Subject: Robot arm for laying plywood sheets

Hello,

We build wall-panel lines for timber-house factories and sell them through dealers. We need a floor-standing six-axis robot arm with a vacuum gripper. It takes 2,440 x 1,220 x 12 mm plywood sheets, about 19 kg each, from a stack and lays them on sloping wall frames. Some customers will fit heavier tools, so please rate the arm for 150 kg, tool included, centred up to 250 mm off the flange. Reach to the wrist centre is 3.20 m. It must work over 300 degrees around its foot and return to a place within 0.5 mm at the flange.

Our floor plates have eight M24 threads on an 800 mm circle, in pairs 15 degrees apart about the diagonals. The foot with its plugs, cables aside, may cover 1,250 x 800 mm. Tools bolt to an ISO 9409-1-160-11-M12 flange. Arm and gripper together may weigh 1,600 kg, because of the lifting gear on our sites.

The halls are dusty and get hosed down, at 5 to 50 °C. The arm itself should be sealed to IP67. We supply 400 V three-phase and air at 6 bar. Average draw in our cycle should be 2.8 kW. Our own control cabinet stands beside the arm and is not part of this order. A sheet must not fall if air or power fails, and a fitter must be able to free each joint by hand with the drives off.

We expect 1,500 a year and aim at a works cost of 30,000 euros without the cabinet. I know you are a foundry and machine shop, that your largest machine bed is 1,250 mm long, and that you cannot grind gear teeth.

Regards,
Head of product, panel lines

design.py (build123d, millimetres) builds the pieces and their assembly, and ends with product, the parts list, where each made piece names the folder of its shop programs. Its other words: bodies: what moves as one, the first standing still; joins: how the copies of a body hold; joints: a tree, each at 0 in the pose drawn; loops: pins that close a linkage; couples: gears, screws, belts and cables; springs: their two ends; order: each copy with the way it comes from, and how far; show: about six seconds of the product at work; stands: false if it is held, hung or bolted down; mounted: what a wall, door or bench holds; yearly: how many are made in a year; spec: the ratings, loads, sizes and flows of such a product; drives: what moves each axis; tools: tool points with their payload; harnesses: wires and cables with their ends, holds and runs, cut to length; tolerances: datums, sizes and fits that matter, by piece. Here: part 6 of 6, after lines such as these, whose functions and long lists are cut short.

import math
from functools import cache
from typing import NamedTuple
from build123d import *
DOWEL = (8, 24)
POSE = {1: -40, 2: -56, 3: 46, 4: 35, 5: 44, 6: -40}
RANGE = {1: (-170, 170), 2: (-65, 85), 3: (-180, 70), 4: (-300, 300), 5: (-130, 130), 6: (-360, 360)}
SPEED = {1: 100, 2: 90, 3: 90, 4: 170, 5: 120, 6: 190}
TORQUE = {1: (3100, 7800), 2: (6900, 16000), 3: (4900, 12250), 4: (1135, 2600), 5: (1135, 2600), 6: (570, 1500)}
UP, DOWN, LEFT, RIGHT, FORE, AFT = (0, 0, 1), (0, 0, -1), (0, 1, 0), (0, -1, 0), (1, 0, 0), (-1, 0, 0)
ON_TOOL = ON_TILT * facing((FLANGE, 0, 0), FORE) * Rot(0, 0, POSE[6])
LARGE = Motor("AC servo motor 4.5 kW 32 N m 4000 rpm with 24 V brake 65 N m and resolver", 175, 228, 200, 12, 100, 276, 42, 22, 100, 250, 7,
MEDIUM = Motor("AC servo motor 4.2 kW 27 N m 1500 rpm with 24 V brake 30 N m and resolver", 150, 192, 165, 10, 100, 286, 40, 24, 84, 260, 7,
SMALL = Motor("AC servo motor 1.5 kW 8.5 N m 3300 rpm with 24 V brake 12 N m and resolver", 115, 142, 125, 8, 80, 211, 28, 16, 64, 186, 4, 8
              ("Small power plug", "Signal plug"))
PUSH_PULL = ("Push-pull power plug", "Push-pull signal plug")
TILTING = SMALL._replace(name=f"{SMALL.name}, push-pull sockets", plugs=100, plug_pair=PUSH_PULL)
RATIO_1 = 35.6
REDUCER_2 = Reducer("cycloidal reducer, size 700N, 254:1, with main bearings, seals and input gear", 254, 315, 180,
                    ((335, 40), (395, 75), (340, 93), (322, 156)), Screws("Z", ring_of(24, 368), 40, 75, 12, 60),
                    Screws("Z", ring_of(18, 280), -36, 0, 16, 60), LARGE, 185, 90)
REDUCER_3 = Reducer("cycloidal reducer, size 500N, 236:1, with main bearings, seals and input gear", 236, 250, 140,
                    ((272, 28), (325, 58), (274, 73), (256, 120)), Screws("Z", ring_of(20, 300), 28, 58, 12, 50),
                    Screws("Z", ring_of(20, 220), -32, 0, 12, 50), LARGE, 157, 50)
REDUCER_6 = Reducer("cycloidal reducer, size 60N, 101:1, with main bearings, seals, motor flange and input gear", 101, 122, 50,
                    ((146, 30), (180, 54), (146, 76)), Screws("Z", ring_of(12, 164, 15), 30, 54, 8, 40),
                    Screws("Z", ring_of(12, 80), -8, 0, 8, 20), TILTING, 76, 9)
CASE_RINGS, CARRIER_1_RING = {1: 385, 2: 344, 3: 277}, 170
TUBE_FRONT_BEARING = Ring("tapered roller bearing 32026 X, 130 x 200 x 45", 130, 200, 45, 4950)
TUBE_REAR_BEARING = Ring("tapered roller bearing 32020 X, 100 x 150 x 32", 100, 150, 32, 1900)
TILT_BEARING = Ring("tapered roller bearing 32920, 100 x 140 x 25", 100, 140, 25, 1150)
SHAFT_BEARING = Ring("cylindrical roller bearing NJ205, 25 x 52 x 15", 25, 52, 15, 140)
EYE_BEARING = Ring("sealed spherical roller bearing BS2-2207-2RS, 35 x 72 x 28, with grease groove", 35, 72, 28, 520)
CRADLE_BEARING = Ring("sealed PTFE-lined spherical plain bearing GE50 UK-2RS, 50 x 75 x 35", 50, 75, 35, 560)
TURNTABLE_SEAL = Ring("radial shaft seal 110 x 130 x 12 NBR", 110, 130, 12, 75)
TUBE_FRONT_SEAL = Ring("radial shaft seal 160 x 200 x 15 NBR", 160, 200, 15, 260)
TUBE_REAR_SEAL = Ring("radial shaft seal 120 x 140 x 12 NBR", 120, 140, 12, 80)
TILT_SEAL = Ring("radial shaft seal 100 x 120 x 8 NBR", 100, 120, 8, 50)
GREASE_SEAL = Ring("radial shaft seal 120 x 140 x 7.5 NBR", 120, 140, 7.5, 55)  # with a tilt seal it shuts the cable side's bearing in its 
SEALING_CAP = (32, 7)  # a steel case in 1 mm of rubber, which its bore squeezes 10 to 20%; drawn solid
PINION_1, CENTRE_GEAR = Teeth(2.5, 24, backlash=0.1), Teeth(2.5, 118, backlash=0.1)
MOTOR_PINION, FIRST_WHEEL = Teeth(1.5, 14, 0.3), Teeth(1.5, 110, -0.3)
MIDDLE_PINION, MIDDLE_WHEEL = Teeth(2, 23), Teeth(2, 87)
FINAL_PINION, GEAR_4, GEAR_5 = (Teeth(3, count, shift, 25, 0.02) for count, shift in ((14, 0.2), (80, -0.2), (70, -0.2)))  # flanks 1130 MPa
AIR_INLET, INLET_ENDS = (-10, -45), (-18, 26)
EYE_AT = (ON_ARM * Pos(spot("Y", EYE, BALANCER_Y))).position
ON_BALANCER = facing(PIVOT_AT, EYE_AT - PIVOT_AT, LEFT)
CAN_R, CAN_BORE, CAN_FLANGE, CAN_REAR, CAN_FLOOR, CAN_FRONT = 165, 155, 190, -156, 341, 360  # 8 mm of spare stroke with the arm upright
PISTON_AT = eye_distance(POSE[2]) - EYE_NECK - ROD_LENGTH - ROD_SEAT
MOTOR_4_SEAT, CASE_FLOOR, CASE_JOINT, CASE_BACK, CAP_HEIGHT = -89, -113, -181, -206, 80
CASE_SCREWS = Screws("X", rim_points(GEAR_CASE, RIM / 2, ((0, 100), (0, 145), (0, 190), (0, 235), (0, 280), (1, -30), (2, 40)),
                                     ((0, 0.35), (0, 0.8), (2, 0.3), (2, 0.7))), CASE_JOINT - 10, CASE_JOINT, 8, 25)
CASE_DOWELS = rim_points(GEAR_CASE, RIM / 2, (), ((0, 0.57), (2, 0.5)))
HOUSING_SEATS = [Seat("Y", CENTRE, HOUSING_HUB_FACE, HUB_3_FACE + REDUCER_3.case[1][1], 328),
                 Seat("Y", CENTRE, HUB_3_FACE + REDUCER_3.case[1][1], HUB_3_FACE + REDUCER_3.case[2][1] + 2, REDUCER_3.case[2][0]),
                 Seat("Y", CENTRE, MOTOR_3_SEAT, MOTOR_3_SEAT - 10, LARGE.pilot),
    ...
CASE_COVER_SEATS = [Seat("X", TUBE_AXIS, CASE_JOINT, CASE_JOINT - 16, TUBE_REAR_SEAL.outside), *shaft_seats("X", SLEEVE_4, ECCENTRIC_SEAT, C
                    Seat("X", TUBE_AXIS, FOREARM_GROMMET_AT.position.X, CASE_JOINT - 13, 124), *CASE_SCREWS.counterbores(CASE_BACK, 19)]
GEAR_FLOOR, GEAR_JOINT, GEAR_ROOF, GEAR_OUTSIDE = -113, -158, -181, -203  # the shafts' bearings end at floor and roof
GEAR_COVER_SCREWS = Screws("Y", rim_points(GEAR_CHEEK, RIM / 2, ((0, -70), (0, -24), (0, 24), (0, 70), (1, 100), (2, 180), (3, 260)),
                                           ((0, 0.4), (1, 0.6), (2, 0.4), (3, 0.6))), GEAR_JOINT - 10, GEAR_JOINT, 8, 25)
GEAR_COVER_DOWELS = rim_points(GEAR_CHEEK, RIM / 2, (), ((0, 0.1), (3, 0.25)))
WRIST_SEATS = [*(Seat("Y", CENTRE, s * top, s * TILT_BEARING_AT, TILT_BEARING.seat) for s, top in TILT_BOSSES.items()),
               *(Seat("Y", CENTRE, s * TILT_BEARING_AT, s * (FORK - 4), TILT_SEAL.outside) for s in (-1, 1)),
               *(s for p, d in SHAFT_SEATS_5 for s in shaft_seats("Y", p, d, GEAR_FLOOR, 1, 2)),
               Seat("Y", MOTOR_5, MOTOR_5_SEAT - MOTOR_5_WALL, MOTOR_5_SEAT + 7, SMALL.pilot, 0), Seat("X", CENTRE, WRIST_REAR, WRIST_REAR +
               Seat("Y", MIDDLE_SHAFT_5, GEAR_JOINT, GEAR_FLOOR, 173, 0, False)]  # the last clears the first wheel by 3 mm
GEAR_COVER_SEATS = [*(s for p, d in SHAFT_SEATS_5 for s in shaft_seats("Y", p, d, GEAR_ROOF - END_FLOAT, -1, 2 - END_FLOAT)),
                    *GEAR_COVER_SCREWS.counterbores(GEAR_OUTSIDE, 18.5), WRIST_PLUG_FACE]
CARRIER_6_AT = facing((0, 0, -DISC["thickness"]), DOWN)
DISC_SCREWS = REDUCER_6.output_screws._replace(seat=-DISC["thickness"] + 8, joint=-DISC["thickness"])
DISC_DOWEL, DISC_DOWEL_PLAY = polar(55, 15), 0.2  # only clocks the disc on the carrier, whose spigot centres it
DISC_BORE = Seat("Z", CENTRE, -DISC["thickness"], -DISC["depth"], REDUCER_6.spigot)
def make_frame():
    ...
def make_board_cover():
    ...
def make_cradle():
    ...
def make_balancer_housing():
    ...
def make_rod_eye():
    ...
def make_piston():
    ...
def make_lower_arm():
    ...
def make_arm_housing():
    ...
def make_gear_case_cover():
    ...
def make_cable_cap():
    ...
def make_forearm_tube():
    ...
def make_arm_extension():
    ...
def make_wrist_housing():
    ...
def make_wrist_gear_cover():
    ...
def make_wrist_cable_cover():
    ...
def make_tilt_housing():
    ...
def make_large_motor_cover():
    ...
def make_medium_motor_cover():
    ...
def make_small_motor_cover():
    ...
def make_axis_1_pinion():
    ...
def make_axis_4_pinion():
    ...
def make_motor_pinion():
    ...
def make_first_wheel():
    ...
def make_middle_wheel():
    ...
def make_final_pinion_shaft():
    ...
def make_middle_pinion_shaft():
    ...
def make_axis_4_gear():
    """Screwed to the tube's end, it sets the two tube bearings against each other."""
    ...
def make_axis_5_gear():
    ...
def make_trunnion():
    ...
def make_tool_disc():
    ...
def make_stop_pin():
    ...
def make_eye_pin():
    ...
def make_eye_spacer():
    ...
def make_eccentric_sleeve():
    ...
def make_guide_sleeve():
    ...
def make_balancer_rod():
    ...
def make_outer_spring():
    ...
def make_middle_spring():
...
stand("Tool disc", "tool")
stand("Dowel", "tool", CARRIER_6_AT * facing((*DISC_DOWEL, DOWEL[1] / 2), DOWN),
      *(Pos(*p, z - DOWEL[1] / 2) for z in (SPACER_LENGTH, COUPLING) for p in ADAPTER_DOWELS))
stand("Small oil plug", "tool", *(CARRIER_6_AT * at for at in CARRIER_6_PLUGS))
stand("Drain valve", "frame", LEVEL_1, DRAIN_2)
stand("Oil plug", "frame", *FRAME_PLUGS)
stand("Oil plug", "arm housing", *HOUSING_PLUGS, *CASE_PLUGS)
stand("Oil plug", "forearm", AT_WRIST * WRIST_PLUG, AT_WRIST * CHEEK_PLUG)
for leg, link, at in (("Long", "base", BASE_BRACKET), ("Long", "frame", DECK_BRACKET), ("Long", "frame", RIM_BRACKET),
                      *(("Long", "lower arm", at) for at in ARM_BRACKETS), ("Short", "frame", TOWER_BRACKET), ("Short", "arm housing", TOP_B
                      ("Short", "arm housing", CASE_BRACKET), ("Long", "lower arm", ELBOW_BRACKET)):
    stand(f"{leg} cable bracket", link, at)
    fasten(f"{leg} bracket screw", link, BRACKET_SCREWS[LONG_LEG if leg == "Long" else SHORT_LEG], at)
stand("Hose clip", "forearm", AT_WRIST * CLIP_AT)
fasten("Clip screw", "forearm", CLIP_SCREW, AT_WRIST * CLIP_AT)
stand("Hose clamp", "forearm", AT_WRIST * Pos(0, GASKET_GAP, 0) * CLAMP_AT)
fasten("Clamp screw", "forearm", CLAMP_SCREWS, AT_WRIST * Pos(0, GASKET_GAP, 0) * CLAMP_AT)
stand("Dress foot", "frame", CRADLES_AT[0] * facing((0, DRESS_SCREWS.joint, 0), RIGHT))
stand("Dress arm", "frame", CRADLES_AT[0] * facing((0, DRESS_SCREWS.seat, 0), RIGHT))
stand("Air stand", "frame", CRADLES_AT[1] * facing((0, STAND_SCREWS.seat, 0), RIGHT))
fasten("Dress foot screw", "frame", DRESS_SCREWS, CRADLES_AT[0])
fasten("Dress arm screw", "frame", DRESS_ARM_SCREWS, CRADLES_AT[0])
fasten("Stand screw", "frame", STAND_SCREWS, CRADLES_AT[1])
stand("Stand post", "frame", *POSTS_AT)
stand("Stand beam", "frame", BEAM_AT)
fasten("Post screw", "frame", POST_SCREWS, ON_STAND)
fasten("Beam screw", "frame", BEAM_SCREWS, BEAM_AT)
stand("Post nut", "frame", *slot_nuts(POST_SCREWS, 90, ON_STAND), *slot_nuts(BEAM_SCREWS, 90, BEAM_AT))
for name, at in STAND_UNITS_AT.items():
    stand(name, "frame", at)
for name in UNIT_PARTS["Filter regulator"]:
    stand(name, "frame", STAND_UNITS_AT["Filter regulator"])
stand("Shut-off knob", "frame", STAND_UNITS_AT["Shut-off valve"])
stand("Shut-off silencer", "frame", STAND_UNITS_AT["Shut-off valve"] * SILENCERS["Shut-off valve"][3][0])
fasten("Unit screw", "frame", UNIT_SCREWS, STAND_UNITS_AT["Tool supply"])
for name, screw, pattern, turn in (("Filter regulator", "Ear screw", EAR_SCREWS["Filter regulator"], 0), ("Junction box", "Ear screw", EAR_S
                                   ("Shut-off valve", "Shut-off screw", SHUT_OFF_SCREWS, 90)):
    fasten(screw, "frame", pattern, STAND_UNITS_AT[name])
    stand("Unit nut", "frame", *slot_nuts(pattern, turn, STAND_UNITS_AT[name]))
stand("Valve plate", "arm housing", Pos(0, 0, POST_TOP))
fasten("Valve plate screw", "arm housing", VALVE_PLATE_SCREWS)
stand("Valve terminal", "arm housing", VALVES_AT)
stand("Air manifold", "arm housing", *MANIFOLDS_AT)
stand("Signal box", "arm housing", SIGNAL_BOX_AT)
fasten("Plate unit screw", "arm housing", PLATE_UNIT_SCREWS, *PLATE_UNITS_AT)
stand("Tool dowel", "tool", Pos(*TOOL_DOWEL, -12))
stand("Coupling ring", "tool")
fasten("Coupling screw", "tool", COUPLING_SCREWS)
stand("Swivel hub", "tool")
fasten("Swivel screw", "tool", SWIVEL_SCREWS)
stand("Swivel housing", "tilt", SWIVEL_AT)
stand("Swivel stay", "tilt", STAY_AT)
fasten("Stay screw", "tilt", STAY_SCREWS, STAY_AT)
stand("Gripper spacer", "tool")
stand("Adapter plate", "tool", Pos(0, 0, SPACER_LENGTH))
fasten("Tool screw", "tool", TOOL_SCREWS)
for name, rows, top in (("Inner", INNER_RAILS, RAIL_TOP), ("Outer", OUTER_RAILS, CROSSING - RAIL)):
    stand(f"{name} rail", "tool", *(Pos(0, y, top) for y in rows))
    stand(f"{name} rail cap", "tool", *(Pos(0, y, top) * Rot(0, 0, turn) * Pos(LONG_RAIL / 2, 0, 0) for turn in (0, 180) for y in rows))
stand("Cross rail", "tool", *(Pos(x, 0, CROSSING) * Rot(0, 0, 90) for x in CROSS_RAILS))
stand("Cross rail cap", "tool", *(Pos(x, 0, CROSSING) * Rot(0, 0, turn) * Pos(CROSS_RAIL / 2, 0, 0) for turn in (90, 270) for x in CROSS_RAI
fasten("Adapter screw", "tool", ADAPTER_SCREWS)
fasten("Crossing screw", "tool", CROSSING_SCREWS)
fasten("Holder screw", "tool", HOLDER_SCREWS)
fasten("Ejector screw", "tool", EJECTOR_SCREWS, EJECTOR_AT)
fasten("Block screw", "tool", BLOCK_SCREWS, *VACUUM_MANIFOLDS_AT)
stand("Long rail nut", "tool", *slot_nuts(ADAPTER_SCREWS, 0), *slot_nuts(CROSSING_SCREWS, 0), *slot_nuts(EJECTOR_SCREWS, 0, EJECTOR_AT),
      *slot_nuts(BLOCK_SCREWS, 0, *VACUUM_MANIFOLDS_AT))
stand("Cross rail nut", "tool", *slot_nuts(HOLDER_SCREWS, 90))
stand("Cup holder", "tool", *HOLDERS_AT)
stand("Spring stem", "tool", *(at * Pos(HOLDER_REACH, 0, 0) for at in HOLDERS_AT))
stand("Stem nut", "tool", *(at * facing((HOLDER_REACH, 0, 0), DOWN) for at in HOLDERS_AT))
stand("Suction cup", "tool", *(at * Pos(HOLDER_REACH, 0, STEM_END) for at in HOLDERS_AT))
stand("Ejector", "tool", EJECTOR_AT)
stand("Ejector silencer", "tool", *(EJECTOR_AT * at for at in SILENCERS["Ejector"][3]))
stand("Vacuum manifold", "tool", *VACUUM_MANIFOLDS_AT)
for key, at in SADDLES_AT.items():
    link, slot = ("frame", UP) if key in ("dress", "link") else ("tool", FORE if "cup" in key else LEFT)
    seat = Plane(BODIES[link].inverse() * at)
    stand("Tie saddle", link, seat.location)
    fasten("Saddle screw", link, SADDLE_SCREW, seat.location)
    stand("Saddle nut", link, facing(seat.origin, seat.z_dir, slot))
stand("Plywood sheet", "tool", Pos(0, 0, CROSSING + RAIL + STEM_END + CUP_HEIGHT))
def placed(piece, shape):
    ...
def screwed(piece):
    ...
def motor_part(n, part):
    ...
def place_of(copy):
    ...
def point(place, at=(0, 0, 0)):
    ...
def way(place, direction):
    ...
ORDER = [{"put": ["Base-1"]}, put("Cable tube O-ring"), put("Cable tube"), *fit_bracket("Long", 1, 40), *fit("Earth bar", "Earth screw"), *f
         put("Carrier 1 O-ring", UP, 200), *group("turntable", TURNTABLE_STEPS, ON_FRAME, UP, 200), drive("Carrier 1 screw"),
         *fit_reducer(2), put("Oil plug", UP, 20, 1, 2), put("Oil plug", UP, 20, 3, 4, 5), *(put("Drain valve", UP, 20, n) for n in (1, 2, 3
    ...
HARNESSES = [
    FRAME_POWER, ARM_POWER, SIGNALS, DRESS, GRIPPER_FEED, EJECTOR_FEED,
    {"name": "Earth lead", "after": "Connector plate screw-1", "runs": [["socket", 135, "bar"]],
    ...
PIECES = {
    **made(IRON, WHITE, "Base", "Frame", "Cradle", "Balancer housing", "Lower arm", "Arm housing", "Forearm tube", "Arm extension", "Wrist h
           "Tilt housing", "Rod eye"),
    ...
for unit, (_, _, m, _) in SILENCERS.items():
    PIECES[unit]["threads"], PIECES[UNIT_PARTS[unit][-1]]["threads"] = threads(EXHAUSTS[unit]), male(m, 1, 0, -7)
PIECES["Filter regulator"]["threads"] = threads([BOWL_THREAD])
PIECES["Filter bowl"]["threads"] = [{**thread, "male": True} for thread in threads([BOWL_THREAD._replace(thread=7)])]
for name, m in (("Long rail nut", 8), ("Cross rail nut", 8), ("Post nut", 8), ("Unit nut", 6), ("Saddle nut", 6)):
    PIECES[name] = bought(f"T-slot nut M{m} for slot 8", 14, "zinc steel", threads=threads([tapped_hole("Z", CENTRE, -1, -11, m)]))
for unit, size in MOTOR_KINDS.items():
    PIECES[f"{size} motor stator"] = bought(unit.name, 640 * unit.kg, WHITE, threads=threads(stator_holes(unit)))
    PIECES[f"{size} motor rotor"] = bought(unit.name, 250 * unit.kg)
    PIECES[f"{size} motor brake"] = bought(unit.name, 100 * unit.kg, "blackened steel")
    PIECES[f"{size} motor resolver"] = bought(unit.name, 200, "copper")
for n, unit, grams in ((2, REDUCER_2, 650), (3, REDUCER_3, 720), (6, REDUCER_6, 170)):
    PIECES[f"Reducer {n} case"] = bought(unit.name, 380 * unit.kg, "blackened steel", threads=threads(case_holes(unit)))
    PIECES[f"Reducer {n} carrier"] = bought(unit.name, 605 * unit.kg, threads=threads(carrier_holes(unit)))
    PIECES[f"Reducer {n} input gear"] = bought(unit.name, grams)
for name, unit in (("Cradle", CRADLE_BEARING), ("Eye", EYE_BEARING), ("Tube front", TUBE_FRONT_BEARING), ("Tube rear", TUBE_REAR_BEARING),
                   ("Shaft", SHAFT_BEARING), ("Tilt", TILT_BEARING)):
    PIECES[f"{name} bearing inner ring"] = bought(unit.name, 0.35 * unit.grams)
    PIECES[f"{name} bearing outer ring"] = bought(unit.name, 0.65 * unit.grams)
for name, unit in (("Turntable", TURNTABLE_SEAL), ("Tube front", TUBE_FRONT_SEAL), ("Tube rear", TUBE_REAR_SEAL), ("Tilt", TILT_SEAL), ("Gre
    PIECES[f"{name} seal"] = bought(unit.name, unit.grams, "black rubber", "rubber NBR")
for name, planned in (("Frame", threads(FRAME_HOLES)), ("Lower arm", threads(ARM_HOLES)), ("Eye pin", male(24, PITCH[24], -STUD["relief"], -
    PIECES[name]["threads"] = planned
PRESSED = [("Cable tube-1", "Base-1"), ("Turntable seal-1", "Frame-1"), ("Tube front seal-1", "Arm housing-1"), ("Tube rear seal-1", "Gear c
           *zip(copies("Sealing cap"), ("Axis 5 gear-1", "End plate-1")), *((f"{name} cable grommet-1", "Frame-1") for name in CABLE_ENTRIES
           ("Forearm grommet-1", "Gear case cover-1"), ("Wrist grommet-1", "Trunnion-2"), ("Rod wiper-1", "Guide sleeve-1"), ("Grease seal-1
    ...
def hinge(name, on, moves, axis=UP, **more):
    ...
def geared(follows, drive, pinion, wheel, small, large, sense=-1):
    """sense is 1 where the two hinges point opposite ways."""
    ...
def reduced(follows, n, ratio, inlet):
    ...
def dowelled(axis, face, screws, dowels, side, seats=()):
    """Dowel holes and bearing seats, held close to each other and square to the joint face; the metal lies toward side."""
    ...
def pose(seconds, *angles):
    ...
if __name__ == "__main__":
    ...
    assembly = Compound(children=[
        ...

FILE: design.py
        *placed("Reducer 1 carrier", make_carrier_1()),  # Reducer 1 carrier
        *placed("Carrier 1 O-ring", make_o_ring(O_RINGS["Carrier 1 O-ring"])),  # Carrier 1 O-ring
        *screwed("Carrier 1 screw"),  # Carrier 1 screw
        *placed("Connector plate", make_connector_plate()),  # Connector plate
        *screwed("Connector plate screw"),  # Connector plate screw
        *placed("Power socket", make_socket("Power")),  # Power socket
        *placed("Signal socket", make_socket("Signal")),  # Signal socket
        *placed("Power hood", make_hood("Power")),  # Power hood
        *placed("Signal hood", make_hood("Signal")),  # Signal hood
        *screwed("Socket screw"),  # Socket screw
        *placed("Air inlet", make_air_inlet()),  # Air inlet
        *placed("Inlet nut", make_lock_nut()),  # Inlet nut
        *placed("Earth bar", make_earth_bar()),  # Earth bar
        *screwed("Earth screw"),  # Earth screw
        *placed("Screen comb", make_screen_comb()),  # Screen comb
        *screwed("Comb screw"),  # Comb screw
        *placed("Rear cover", make_rear_cover()),  # Rear cover
        *screwed("Rear cover screw"),  # Rear cover screw
        *placed("Frame", make_frame()),  # Frame
        *placed("Reducer 1 case", make_case_1()),  # Reducer 1 case
        *placed("Case 1 O-ring", make_o_ring(O_RINGS["Case 1 O-ring"])),  # Case 1 O-ring
        *placed("Centre gear", make_centre_gear()),  # Centre gear
        *screwed("Case 1 screw"),  # Case 1 screw
        *placed("Turntable seal", make_seal(TURNTABLE_SEAL)),  # Turntable seal
        *placed("Stop pin", make_stop_pin()),  # Stop pin
        *placed("Stop pin screw", make_stop_pin_screw()),  # Stop pin screw
        *placed("Axis 1 pinion", make_axis_1_pinion()),  # Axis 1 pinion
        *placed("Board cover", make_board_cover()),  # Board cover
        *screwed("Board cover screw"),  # Board cover screw
        *placed("Measuring board", make_measuring_board()),  # Measuring board
        *screwed("Board screw"),  # Board screw
        *placed("Brake release board", make_brake_release_board()),  # Brake release board
        *placed("Battery", make_battery()),  # Battery
        *placed("Board cover gasket", make_board_cover_gasket()),  # Board cover gasket
        *placed("Button membrane", make_button_membrane()),  # Button membrane
        *placed("Front cable grommet", make_cable_grommet("Front")),  # Front cable grommet
        *placed("Rear cable grommet", make_cable_grommet("Rear")),  # Rear cable grommet
        *placed("Button guard", make_button_guard()),  # Button guard
        *screwed("Guard screw"),  # Guard screw
        *placed("Reducer 2 case", make_case(REDUCER_2, CASE_RINGS[2])),  # Reducer 2 case
        *placed("Reducer 2 carrier", make_carrier(REDUCER_2)),  # Reducer 2 carrier
        *placed("Reducer 2 input gear", make_input_gear(REDUCER_2)),  # Reducer 2 input gear
        *screwed("Case 2 screw"),  # Case 2 screw
        *screwed("Carrier 2 screw"),  # Carrier 2 screw
        *placed("Case 2 O-ring", make_o_ring(O_RINGS["Case 2 O-ring"])),  # Case 2 O-ring
        *placed("Reducer 3 case", make_case(REDUCER_3, CASE_RINGS[3])),  # Reducer 3 case
        *placed("Reducer 3 carrier", make_carrier(REDUCER_3)),  # Reducer 3 carrier
        *placed("Reducer 3 input gear", make_input_gear(REDUCER_3)),  # Reducer 3 input gear
        *screwed("Case 3 screw"),  # Case 3 screw
        *screwed("Carrier 3 screw"),  # Carrier 3 screw
        *placed("Case 3 O-ring", make_o_ring(O_RINGS["Case 3 O-ring"])),  # Case 3 O-ring
        *placed("Reducer 6 case", make_case(REDUCER_6)),  # Reducer 6 case
        *placed("Reducer 6 carrier", make_carrier(REDUCER_6)),  # Reducer 6 carrier
        *placed("Reducer 6 input gear", make_input_gear(REDUCER_6)),  # Reducer 6 input gear
        *screwed("Case 6 screw"),  # Case 6 screw
        *screwed("Carrier 6 screw"),  # Carrier 6 screw
        *placed("Large motor stator", make_stator(LARGE)),  # Large motor stator
        *placed("Large motor brake", make_brake(LARGE)),  # Large motor brake
        *placed("Large motor resolver", make_resolver(LARGE)),  # Large motor resolver
        *placed("Large motor rotor", make_rotor(LARGE)),  # Large motor rotor
        *placed("Large motor cover", make_large_motor_cover()),  # Large motor cover
        *placed("Large flange O-ring", make_o_ring(O_RINGS["Large flange O-ring"])),  # Large flange O-ring
        *placed("Large cover O-ring", make_o_ring(O_RINGS["Large cover O-ring"])),  # Large cover O-ring
        *screwed("Large motor screw"),  # Large motor screw
        *screwed("Large cover screw"),  # Large cover screw
        *placed("Medium motor stator", make_stator(MEDIUM)),  # Medium motor stator
        *placed("Medium motor brake", make_brake(MEDIUM)),  # Medium motor brake
        *placed("Medium motor resolver", make_resolver(MEDIUM)),  # Medium motor resolver
        *placed("Medium motor rotor", make_rotor(MEDIUM)),  # Medium motor rotor
        *placed("Medium motor cover", make_medium_motor_cover()),  # Medium motor cover
        *placed("Medium flange O-ring", make_o_ring(O_RINGS["Medium flange O-ring"])),  # Medium flange O-ring
        *placed("Medium cover O-ring", make_o_ring(O_RINGS["Medium cover O-ring"])),  # Medium cover O-ring
        *screwed("Medium motor screw"),  # Medium motor screw
        *screwed("Medium cover screw"),  # Medium cover screw
        *placed("Small motor stator", make_stator(SMALL)),  # Small motor stator
        *placed("Small motor brake", make_brake(SMALL)),  # Small motor brake
        *placed("Small motor resolver", make_resolver(SMALL)),  # Small motor resolver
        *placed("Small motor rotor", make_rotor(SMALL)),  # Small motor rotor
        *placed("Axis 6 motor stator", make_stator(TILTING)),  # Axis 6 motor stator
        *placed("Axis 6 motor brake", make_brake(TILTING)),  # Axis 6 motor brake
        *placed("Axis 6 motor resolver", make_resolver(TILTING)),  # Axis 6 motor resolver
        *placed("Axis 6 motor rotor", make_rotor(TILTING)),  # Axis 6 motor rotor
        *placed("Small motor cover", make_small_motor_cover()),  # Small motor cover
        *placed("Small flange O-ring", make_o_ring(O_RINGS["Small flange O-ring"])),  # Small flange O-ring
        *placed("Small cover O-ring", make_o_ring(O_RINGS["Small cover O-ring"])),  # Small cover O-ring
        *screwed("Small motor screw"),  # Small motor screw
        *screwed("Small cover screw"),  # Small cover screw
        *placed("Large power plug", make_motor_plug("Large power plug")),  # Large power plug
        *placed("Small power plug", make_motor_plug("Small power plug")),  # Small power plug
        *placed("Signal plug", make_motor_plug("Signal plug")),  # Signal plug
        *placed("Push-pull power plug", make_push_pull_plug("Push-pull power plug")),  # Push-pull power plug
        *placed("Push-pull signal plug", make_push_pull_plug("Push-pull signal plug")),  # Push-pull signal plug
        *placed("Cradle", make_cradle()),  # Cradle
        *screwed("Cradle screw"),  # Cradle screw
        *placed("Balancer housing", make_balancer_housing()),  # Balancer housing
        *placed("Cradle bearing inner ring", make_inner_ring(CRADLE_BEARING)),  # Cradle bearing inner ring
        *placed("Cradle bearing outer ring", make_outer_ring(CRADLE_BEARING)),  # Cradle bearing outer ring
        *placed("End plate", make_end_plate()),  # End plate
        *screwed("End plate screw"),  # End plate screw
        *placed("Guide sleeve", make_guide_sleeve()),  # Guide sleeve
        *screwed("Sleeve screw"),  # Sleeve screw
        *placed("Rod wiper", make_rod_wiper()),  # Rod wiper
        *placed("Grease nipple", make_grease_nipple()),  # Grease nipple
        *placed("Outer spring", make_outer_spring()),  # Outer spring
        *placed("Middle spring", make_middle_spring()),  # Middle spring
        *placed("Inner spring", make_inner_spring()),  # Inner spring
        *placed("Piston", make_piston()),  # Piston
        *screwed("Piston screw"),  # Piston screw
        *placed("Balancer rod", make_balancer_rod()),  # Balancer rod
        *placed("Eye stud", make_plain(24, -70, 0)),  # Eye stud
        *placed("Rod eye", make_rod_eye()),  # Rod eye
        *placed("Eye bearing inner ring", make_inner_ring(EYE_BEARING)),  # Eye bearing inner ring
        *placed("Eye bearing outer ring", make_outer_ring(EYE_BEARING)),  # Eye bearing outer ring
        *placed("Lower arm", make_lower_arm()),  # Lower arm
        *placed("Eye pin", make_eye_pin()),  # Eye pin
        *placed("Eye spacer", make_eye_spacer()),  # Eye spacer
        *placed("Damper", make_damper()),  # Damper
        *placed("Arm housing", make_arm_housing()),  # Arm housing
        *placed("Forearm grommet", make_round_grommet("Forearm")),  # Forearm grommet
        *placed("Gear case cover", make_gear_case_cover()),  # Gear case cover
        *screwed("Gear case screw"),  # Gear case screw
        *placed("Dowel", make_plain(DOWEL[0], 0, DOWEL[1])),  # Dowel
        *placed("Cable cap", make_cable_cap()),  # Cable cap
        *screwed("Cap screw"),  # Cap screw
        *placed("Tube front seal", make_seal(TUBE_FRONT_SEAL)),  # Tube front seal
        *placed("Tube rear seal", make_seal(TUBE_REAR_SEAL)),  # Tube rear seal
        *placed("Tube front bearing inner ring", make_inner_ring(TUBE_FRONT_BEARING)),  # Tube front bearing inner ring
        *placed("Tube front bearing outer ring", make_outer_ring(TUBE_FRONT_BEARING)),  # Tube front bearing outer ring
        *placed("Tube rear bearing inner ring", make_inner_ring(TUBE_REAR_BEARING)),  # Tube rear bearing inner ring
        *placed("Tube rear bearing outer ring", make_outer_ring(TUBE_REAR_BEARING)),  # Tube rear bearing outer ring
        *placed("Forearm tube", make_forearm_tube()),  # Forearm tube
        *placed("Axis 4 gear", make_axis_4_gear()),  # Axis 4 gear
        *placed("Bearing shim", make_bearing_shim()),  # Bearing shim
        *placed("Gear 4 O-ring", make_o_ring(O_RINGS["Gear 4 O-ring"])),  # Gear 4 O-ring
        *screwed("Gear 4 screw"),  # Gear 4 screw
        *placed("Tube cover gasket", make_tube_cover_gasket()),  # Tube cover gasket
        *placed("Tube cover", make_tube_cover()),  # Tube cover
        *screwed("Tube cover screw"),  # Tube cover screw
        *placed("Arm extension", make_arm_extension()),  # Arm extension
        *screwed("Tube flange screw"),  # Tube flange screw
        *screwed("Wrist flange screw"),  # Wrist flange screw
        *placed("Final pinion shaft", make_final_pinion_shaft()),  # Final pinion shaft
        *placed("First wheel", make_first_wheel()),  # First wheel
        *placed("Key", make_key()),  # Key
        *placed("Shaft bearing inner ring", make_inner_ring(SHAFT_BEARING)),  # Shaft bearing inner ring
        *placed("Shaft bearing outer ring", make_outer_ring(SHAFT_BEARING)),  # Shaft bearing outer ring
        *placed("Middle wheel", make_middle_wheel()),  # Middle wheel
        *placed("Middle pinion shaft", make_middle_pinion_shaft()),  # Middle pinion shaft
        *placed("Eccentric sleeve", make_eccentric_sleeve()),  # Eccentric sleeve
        *placed("Axis 4 pinion", make_axis_4_pinion()),  # Axis 4 pinion
        *placed("Motor pinion", make_motor_pinion()),  # Motor pinion
        *placed("Wrist housing", make_wrist_housing()),  # Wrist housing
        *placed("Wrist gear cover", make_wrist_gear_cover()),  # Wrist gear cover
        *placed("Wrist cable cover", make_wrist_cable_cover()),  # Wrist cable cover
        *placed("Wrist damper", make_wrist_damper()),  # Wrist damper
        *placed("Cable cover gasket", make_cable_cover_gasket()),  # Cable cover gasket
        *placed("Heat shield", make_heat_shield()),  # Heat shield
        *screwed("Shield screw"),  # Shield screw
        *screwed("Gear cover screw"),  # Gear cover screw
        *screwed("Cable cover screw"),  # Cable cover screw
        *screwed("Wrist damper screw"),  # Wrist damper screw
        *placed("Tilt seal", make_seal(TILT_SEAL)),  # Tilt seal
        *placed("Grease seal", make_seal(GREASE_SEAL)),  # Grease seal
        *placed("Wrist grommet", make_round_grommet("Wrist")),  # Wrist grommet
        *placed("Tilt bearing inner ring", make_inner_ring(TILT_BEARING)),  # Tilt bearing inner ring
        *placed("Tilt bearing outer ring", make_outer_ring(TILT_BEARING)),  # Tilt bearing outer ring
        *placed("Tilt housing", make_tilt_housing()),  # Tilt housing
        *placed("Trunnion", make_trunnion()),  # Trunnion
        *placed("Axis 5 gear", make_axis_5_gear()),  # Axis 5 gear
        *placed("Sealing cap", make_plain(SEALING_CAP[0], 0, SEALING_CAP[1])),  # Sealing cap
        *placed("Gear 5 O-ring", make_o_ring(O_RINGS["Gear 5 O-ring"])),  # Gear 5 O-ring
        *screwed("Gear 5 screw"),  # Gear 5 screw
        *screwed("Trunnion screw"),  # Trunnion screw
        *placed("Tool disc", make_tool_disc()),  # Tool disc
        *placed("Oil plug", make_oil_plug()),  # Oil plug
        *placed("Small oil plug", make_oil_plug(10)),  # Small oil plug
        *placed("Drain valve", make_drain_valve()),  # Drain valve
        *placed("Long cable bracket", make_long_cable_bracket()),  # Long cable bracket
        *screwed("Long bracket screw"),  # Long bracket screw
        *placed("Short cable bracket", make_short_cable_bracket()),  # Short cable bracket
        *screwed("Short bracket screw"),  # Short bracket screw
        *placed("Hose clip", make_hose_clip()),  # Hose clip
        *screwed("Clip screw"),  # Clip screw
        *placed("Hose clamp", make_hose_clamp()),  # Hose clamp
        *screwed("Clamp screw"),  # Clamp screw
        *placed("Dress foot", make_dress_foot()),  # Dress foot
        *placed("Dress arm", make_dress_arm()),  # Dress arm
        *placed("Air stand", make_air_stand()),  # Air stand
        *screwed("Dress foot screw"),  # Dress foot screw
        *screwed("Dress arm screw"),  # Dress arm screw
        *screwed("Stand screw"),  # Stand screw
        *placed("Stand post", make_stand_post()),  # Stand post
        *placed("Stand beam", make_stand_beam()),  # Stand beam
        *screwed("Post screw"),  # Post screw
        *screwed("Beam screw"),  # Beam screw
        *screwed("Ear screw"),  # Ear screw
        *screwed("Shut-off screw"),  # Shut-off screw
        *placed("Post nut", make_slot_nut()),  # Post nut
        *placed("Unit nut", make_slot_nut(6)),  # Unit nut
        *placed("Junction box", make_junction_box()),  # Junction box
        *screwed("Unit screw"),  # Unit screw
        *placed("Filter regulator", make_filter_regulator()),  # Filter regulator
        *placed("Shut-off valve", make_shut_off_valve()),  # Shut-off valve
        *placed("Regulator knob", make_regulator_knob()),  # Regulator knob
        *placed("Filter bowl", make_filter_bowl()),  # Filter bowl
        *placed("Shut-off knob", make_shut_off_knob()),  # Shut-off knob
        *placed("Shut-off silencer", make_silencer("Shut-off valve")),  # Shut-off silencer
        *placed("Tool supply", make_tool_supply()),  # Tool supply
        *placed("Valve plate", make_valve_plate()),  # Valve plate
        *screwed("Valve plate screw"),  # Valve plate screw
        *placed("Valve terminal", make_valve_terminal()),  # Valve terminal
        *placed("Air manifold", make_air_manifold()),  # Air manifold
        *placed("Signal box", make_signal_box()),  # Signal box
        *screwed("Plate unit screw"),  # Plate unit screw
        *placed("Tool dowel", make_plain(12, 0, 24)),  # Tool dowel
        *placed("Coupling ring", make_coupling_ring()),  # Coupling ring
        *screwed("Coupling screw"),  # Coupling screw
        *placed("Swivel hub", make_swivel_hub()),  # Swivel hub
        *placed("Swivel housing", make_swivel_housing()),  # Swivel housing
        *placed("Swivel stay", make_swivel_stay()),  # Swivel stay
        *screwed("Swivel screw"),  # Swivel screw
        *screwed("Stay screw"),  # Stay screw
        *placed("Gripper spacer", make_gripper_spacer()),  # Gripper spacer
        *placed("Adapter plate", make_adapter_plate()),  # Adapter plate
        *screwed("Tool screw"),  # Tool screw
        *placed("Inner rail", make_inner_rail()),  # Inner rail
        *placed("Inner rail cap", make_end_cap(2)),  # Inner rail cap
        *placed("Outer rail", make_outer_rail()),  # Outer rail
        *placed("Outer rail cap", make_end_cap(1)),  # Outer rail cap
        *placed("Cross rail", make_cross_rail()),  # Cross rail
        *placed("Cross rail cap", make_end_cap(1)),  # Cross rail cap
        *screwed("Adapter screw"),  # Adapter screw
        *screwed("Crossing screw"),  # Crossing screw
        *screwed("Holder screw"),  # Holder screw
        *screwed("Block screw"),  # Block screw
        *placed("Long rail nut", make_slot_nut()),  # Long rail nut
        *placed("Cross rail nut", make_slot_nut()),  # Cross rail nut
        *placed("Cup holder", make_cup_holder()),  # Cup holder
        *placed("Spring stem", make_spring_stem()),  # Spring stem
        *placed("Stem nut", make_lock_nut()),  # Stem nut
        *placed("Suction cup", make_suction_cup()),  # Suction cup
        *placed("Ejector", make_ejector()),  # Ejector
        *placed("Ejector silencer", make_silencer("Ejector")),  # Ejector silencer
        *screwed("Ejector screw"),  # Ejector screw
        *placed("Tie saddle", make_tie_saddle()),  # Tie saddle
        *screwed("Saddle screw"),  # Saddle screw
        *placed("Saddle nut", make_slot_nut(6)),  # Saddle nut
        *placed("Vacuum manifold", make_vacuum_manifold()),  # Vacuum manifold
        *placed("Plywood sheet", make_plywood_sheet()),  # Plywood sheet
    ])

product = {
    "name": "Six-axis industrial robot arm, 150 kg, 3.20 m, with vacuum panel gripper",
    "yearly": 1500,
    "pieces": PIECES,
    "bodies": {body: [f"{piece}-{n}" for piece, places in PLACES.items() for n, (on, _) in enumerate(places, 1) if on == body] for body in BODIES},
    "joins": [*([a, b, "press"] for a, b in PRESSED), *([f"{plug}-1", motor_part(6, "stator"), "snap"] for plug in PUSH_PULL)],
    # The ranges are the bare robot's; the controller narrows them where gripper, hoses or air stand would strike
    "joints": [*(hinge(f"axis {n}", on, moves, axis, range=[end - POSE[n] for end in RANGE[n]])
                 for n, on, moves, axis in zip(POSE, LINKS, list(LINKS)[1:], (UP, LEFT, LEFT, FORE, LEFT, UP))),
               *(hinge(f"rotor {n}", link, f"rotor {n}") for n, (_, link, _) in MOTORS.items()),
               hinge("centre gear", "frame", "centre gear"), hinge("shaft 4", "arm housing", "shaft 4"),
               hinge("final shaft 5", "forearm", "final shaft 5"), hinge("middle shaft 5", "forearm", "middle shaft 5"),
               hinge("balancer pivot", "frame", "balancer", FORE),
               {"name": "balancer stroke", "type": "slide", "on": "balancer", "moves": "balancer rod", "at": point(ON_BALANCER), "axis": way(ON_BALANCER, UP)}],

    "loops": [{"between": ["balancer rod", "lower arm"], "at": list(EYE_AT), "axis": LEFT}],
    "couples": [reduced("centre gear", 1, RATIO_1, "Centre gear-1"),
                geared("rotor 1", "centre gear", "Axis 1 pinion-1", "Centre gear-1", PINION_1, CENTRE_GEAR),
                reduced("rotor 2", 2, REDUCER_2.ratio, "Reducer 2 input gear-1"),
                reduced("rotor 3", 3, -REDUCER_3.ratio, "Reducer 3 input gear-1"),
                geared("shaft 4", "axis 4", "Final pinion shaft-1", "Axis 4 gear-1", FINAL_PINION, GEAR_4),
                geared("rotor 4", "shaft 4", "Axis 4 pinion-1", "First wheel-1", MOTOR_PINION, FIRST_WHEEL),
                geared("final shaft 5", "axis 5", "Final pinion shaft-2", "Axis 5 gear-1", FINAL_PINION, GEAR_5, 1),
                geared("middle shaft 5", "final shaft 5", "Middle pinion shaft-1", "Middle wheel-1", MIDDLE_PINION, MIDDLE_WHEEL),
                geared("rotor 5", "middle shaft 5", "Motor pinion-1", "First wheel-2", MOTOR_PINION, FIRST_WHEEL, 1),
                reduced("rotor 6", 6, -REDUCER_6.ratio, "Reducer 6 input gear-1")],
    "springs": [{"copy": f"{name}-1", "from": ["balancer rod", point(ON_BALANCER, (0, 0, PISTON_AT))],
                 "to": ["balancer", point(ON_BALANCER, (0, 0, CAN_FLOOR))]} for name in SPRINGS],
    "drives": [{"joint": f"axis {n}", "by": [motor_part(n, part) for part in ("stator", "rotor")],
                "rated": TORQUE[n][0], "peak": TORQUE[n][1], "speed": SPEED[n], "brake": True} for n in MOTORS],
    "tools": [{"on": "Tool disc-1", "at": point(ON_TOOL), "payload_kg": 150}],
    "tolerances": {"Wrist housing": dowelled("Y", GEAR_JOINT, GEAR_COVER_SCREWS, GEAR_COVER_DOWELS, 1, (WRIST_SEATS[0], *WRIST_SEATS[4:9:2])),
                   "Wrist gear cover": dowelled("Y", GEAR_JOINT, GEAR_COVER_SCREWS, GEAR_COVER_DOWELS, -1, GEAR_COVER_SEATS[:4:2]),
                   "Arm housing": dowelled("X", CASE_JOINT, CASE_SCREWS, CASE_DOWELS, 1, HOUSING_SEATS[4:7]),
                   "Gear case cover": dowelled("X", CASE_JOINT, CASE_SCREWS, CASE_DOWELS, -1, CASE_COVER_SEATS[1:2]),
                   "Tool disc": dowelled("Z", DISC_SCREWS.joint, DISC_SCREWS, [tuple((CARRIER_6_AT * Pos(DISC_DOWEL)).position)[:2]], 1, [DISC_BORE])},
    "harnesses": HARNESSES,
    "order": ORDER,
    "show": [pose(1.2, -30, -22, 30, 42, 29, -42), pose(0.8, -30, -30, 10, 10, 60, -10), pose(1.8, 60, 5, 5, 0, 80, 90),
             pose(0.9, 60, 28, 22, 0, 40, 90), pose(0.9, 60, 5, 0, 0, 85, 90), pose(1.8, *POSE.values())],
    "stands": False,
    "mounted": ["Base-1"],
    # 1280 kg for the robot, and an estimate of 85 kg for gripper, sheet and air equipment
    "spec": {"grams": 1365000, "volts": 400, "watts": 2800, "ip": 67, "celsius": [5, 50], "mates": [["Tool disc-1", "PCD 160"], ["Base-1", "PCD 800"]],
             "flows": [{"of": "air", "bar": 6, "bore": 6,
                        **{mouth: point(place_of("Air inlet-1"), (0, 0, z)) for mouth, z in (("in", INLET_ENDS[1] - 2), ("out", INLET_ENDS[0] + 2))}}]},
}
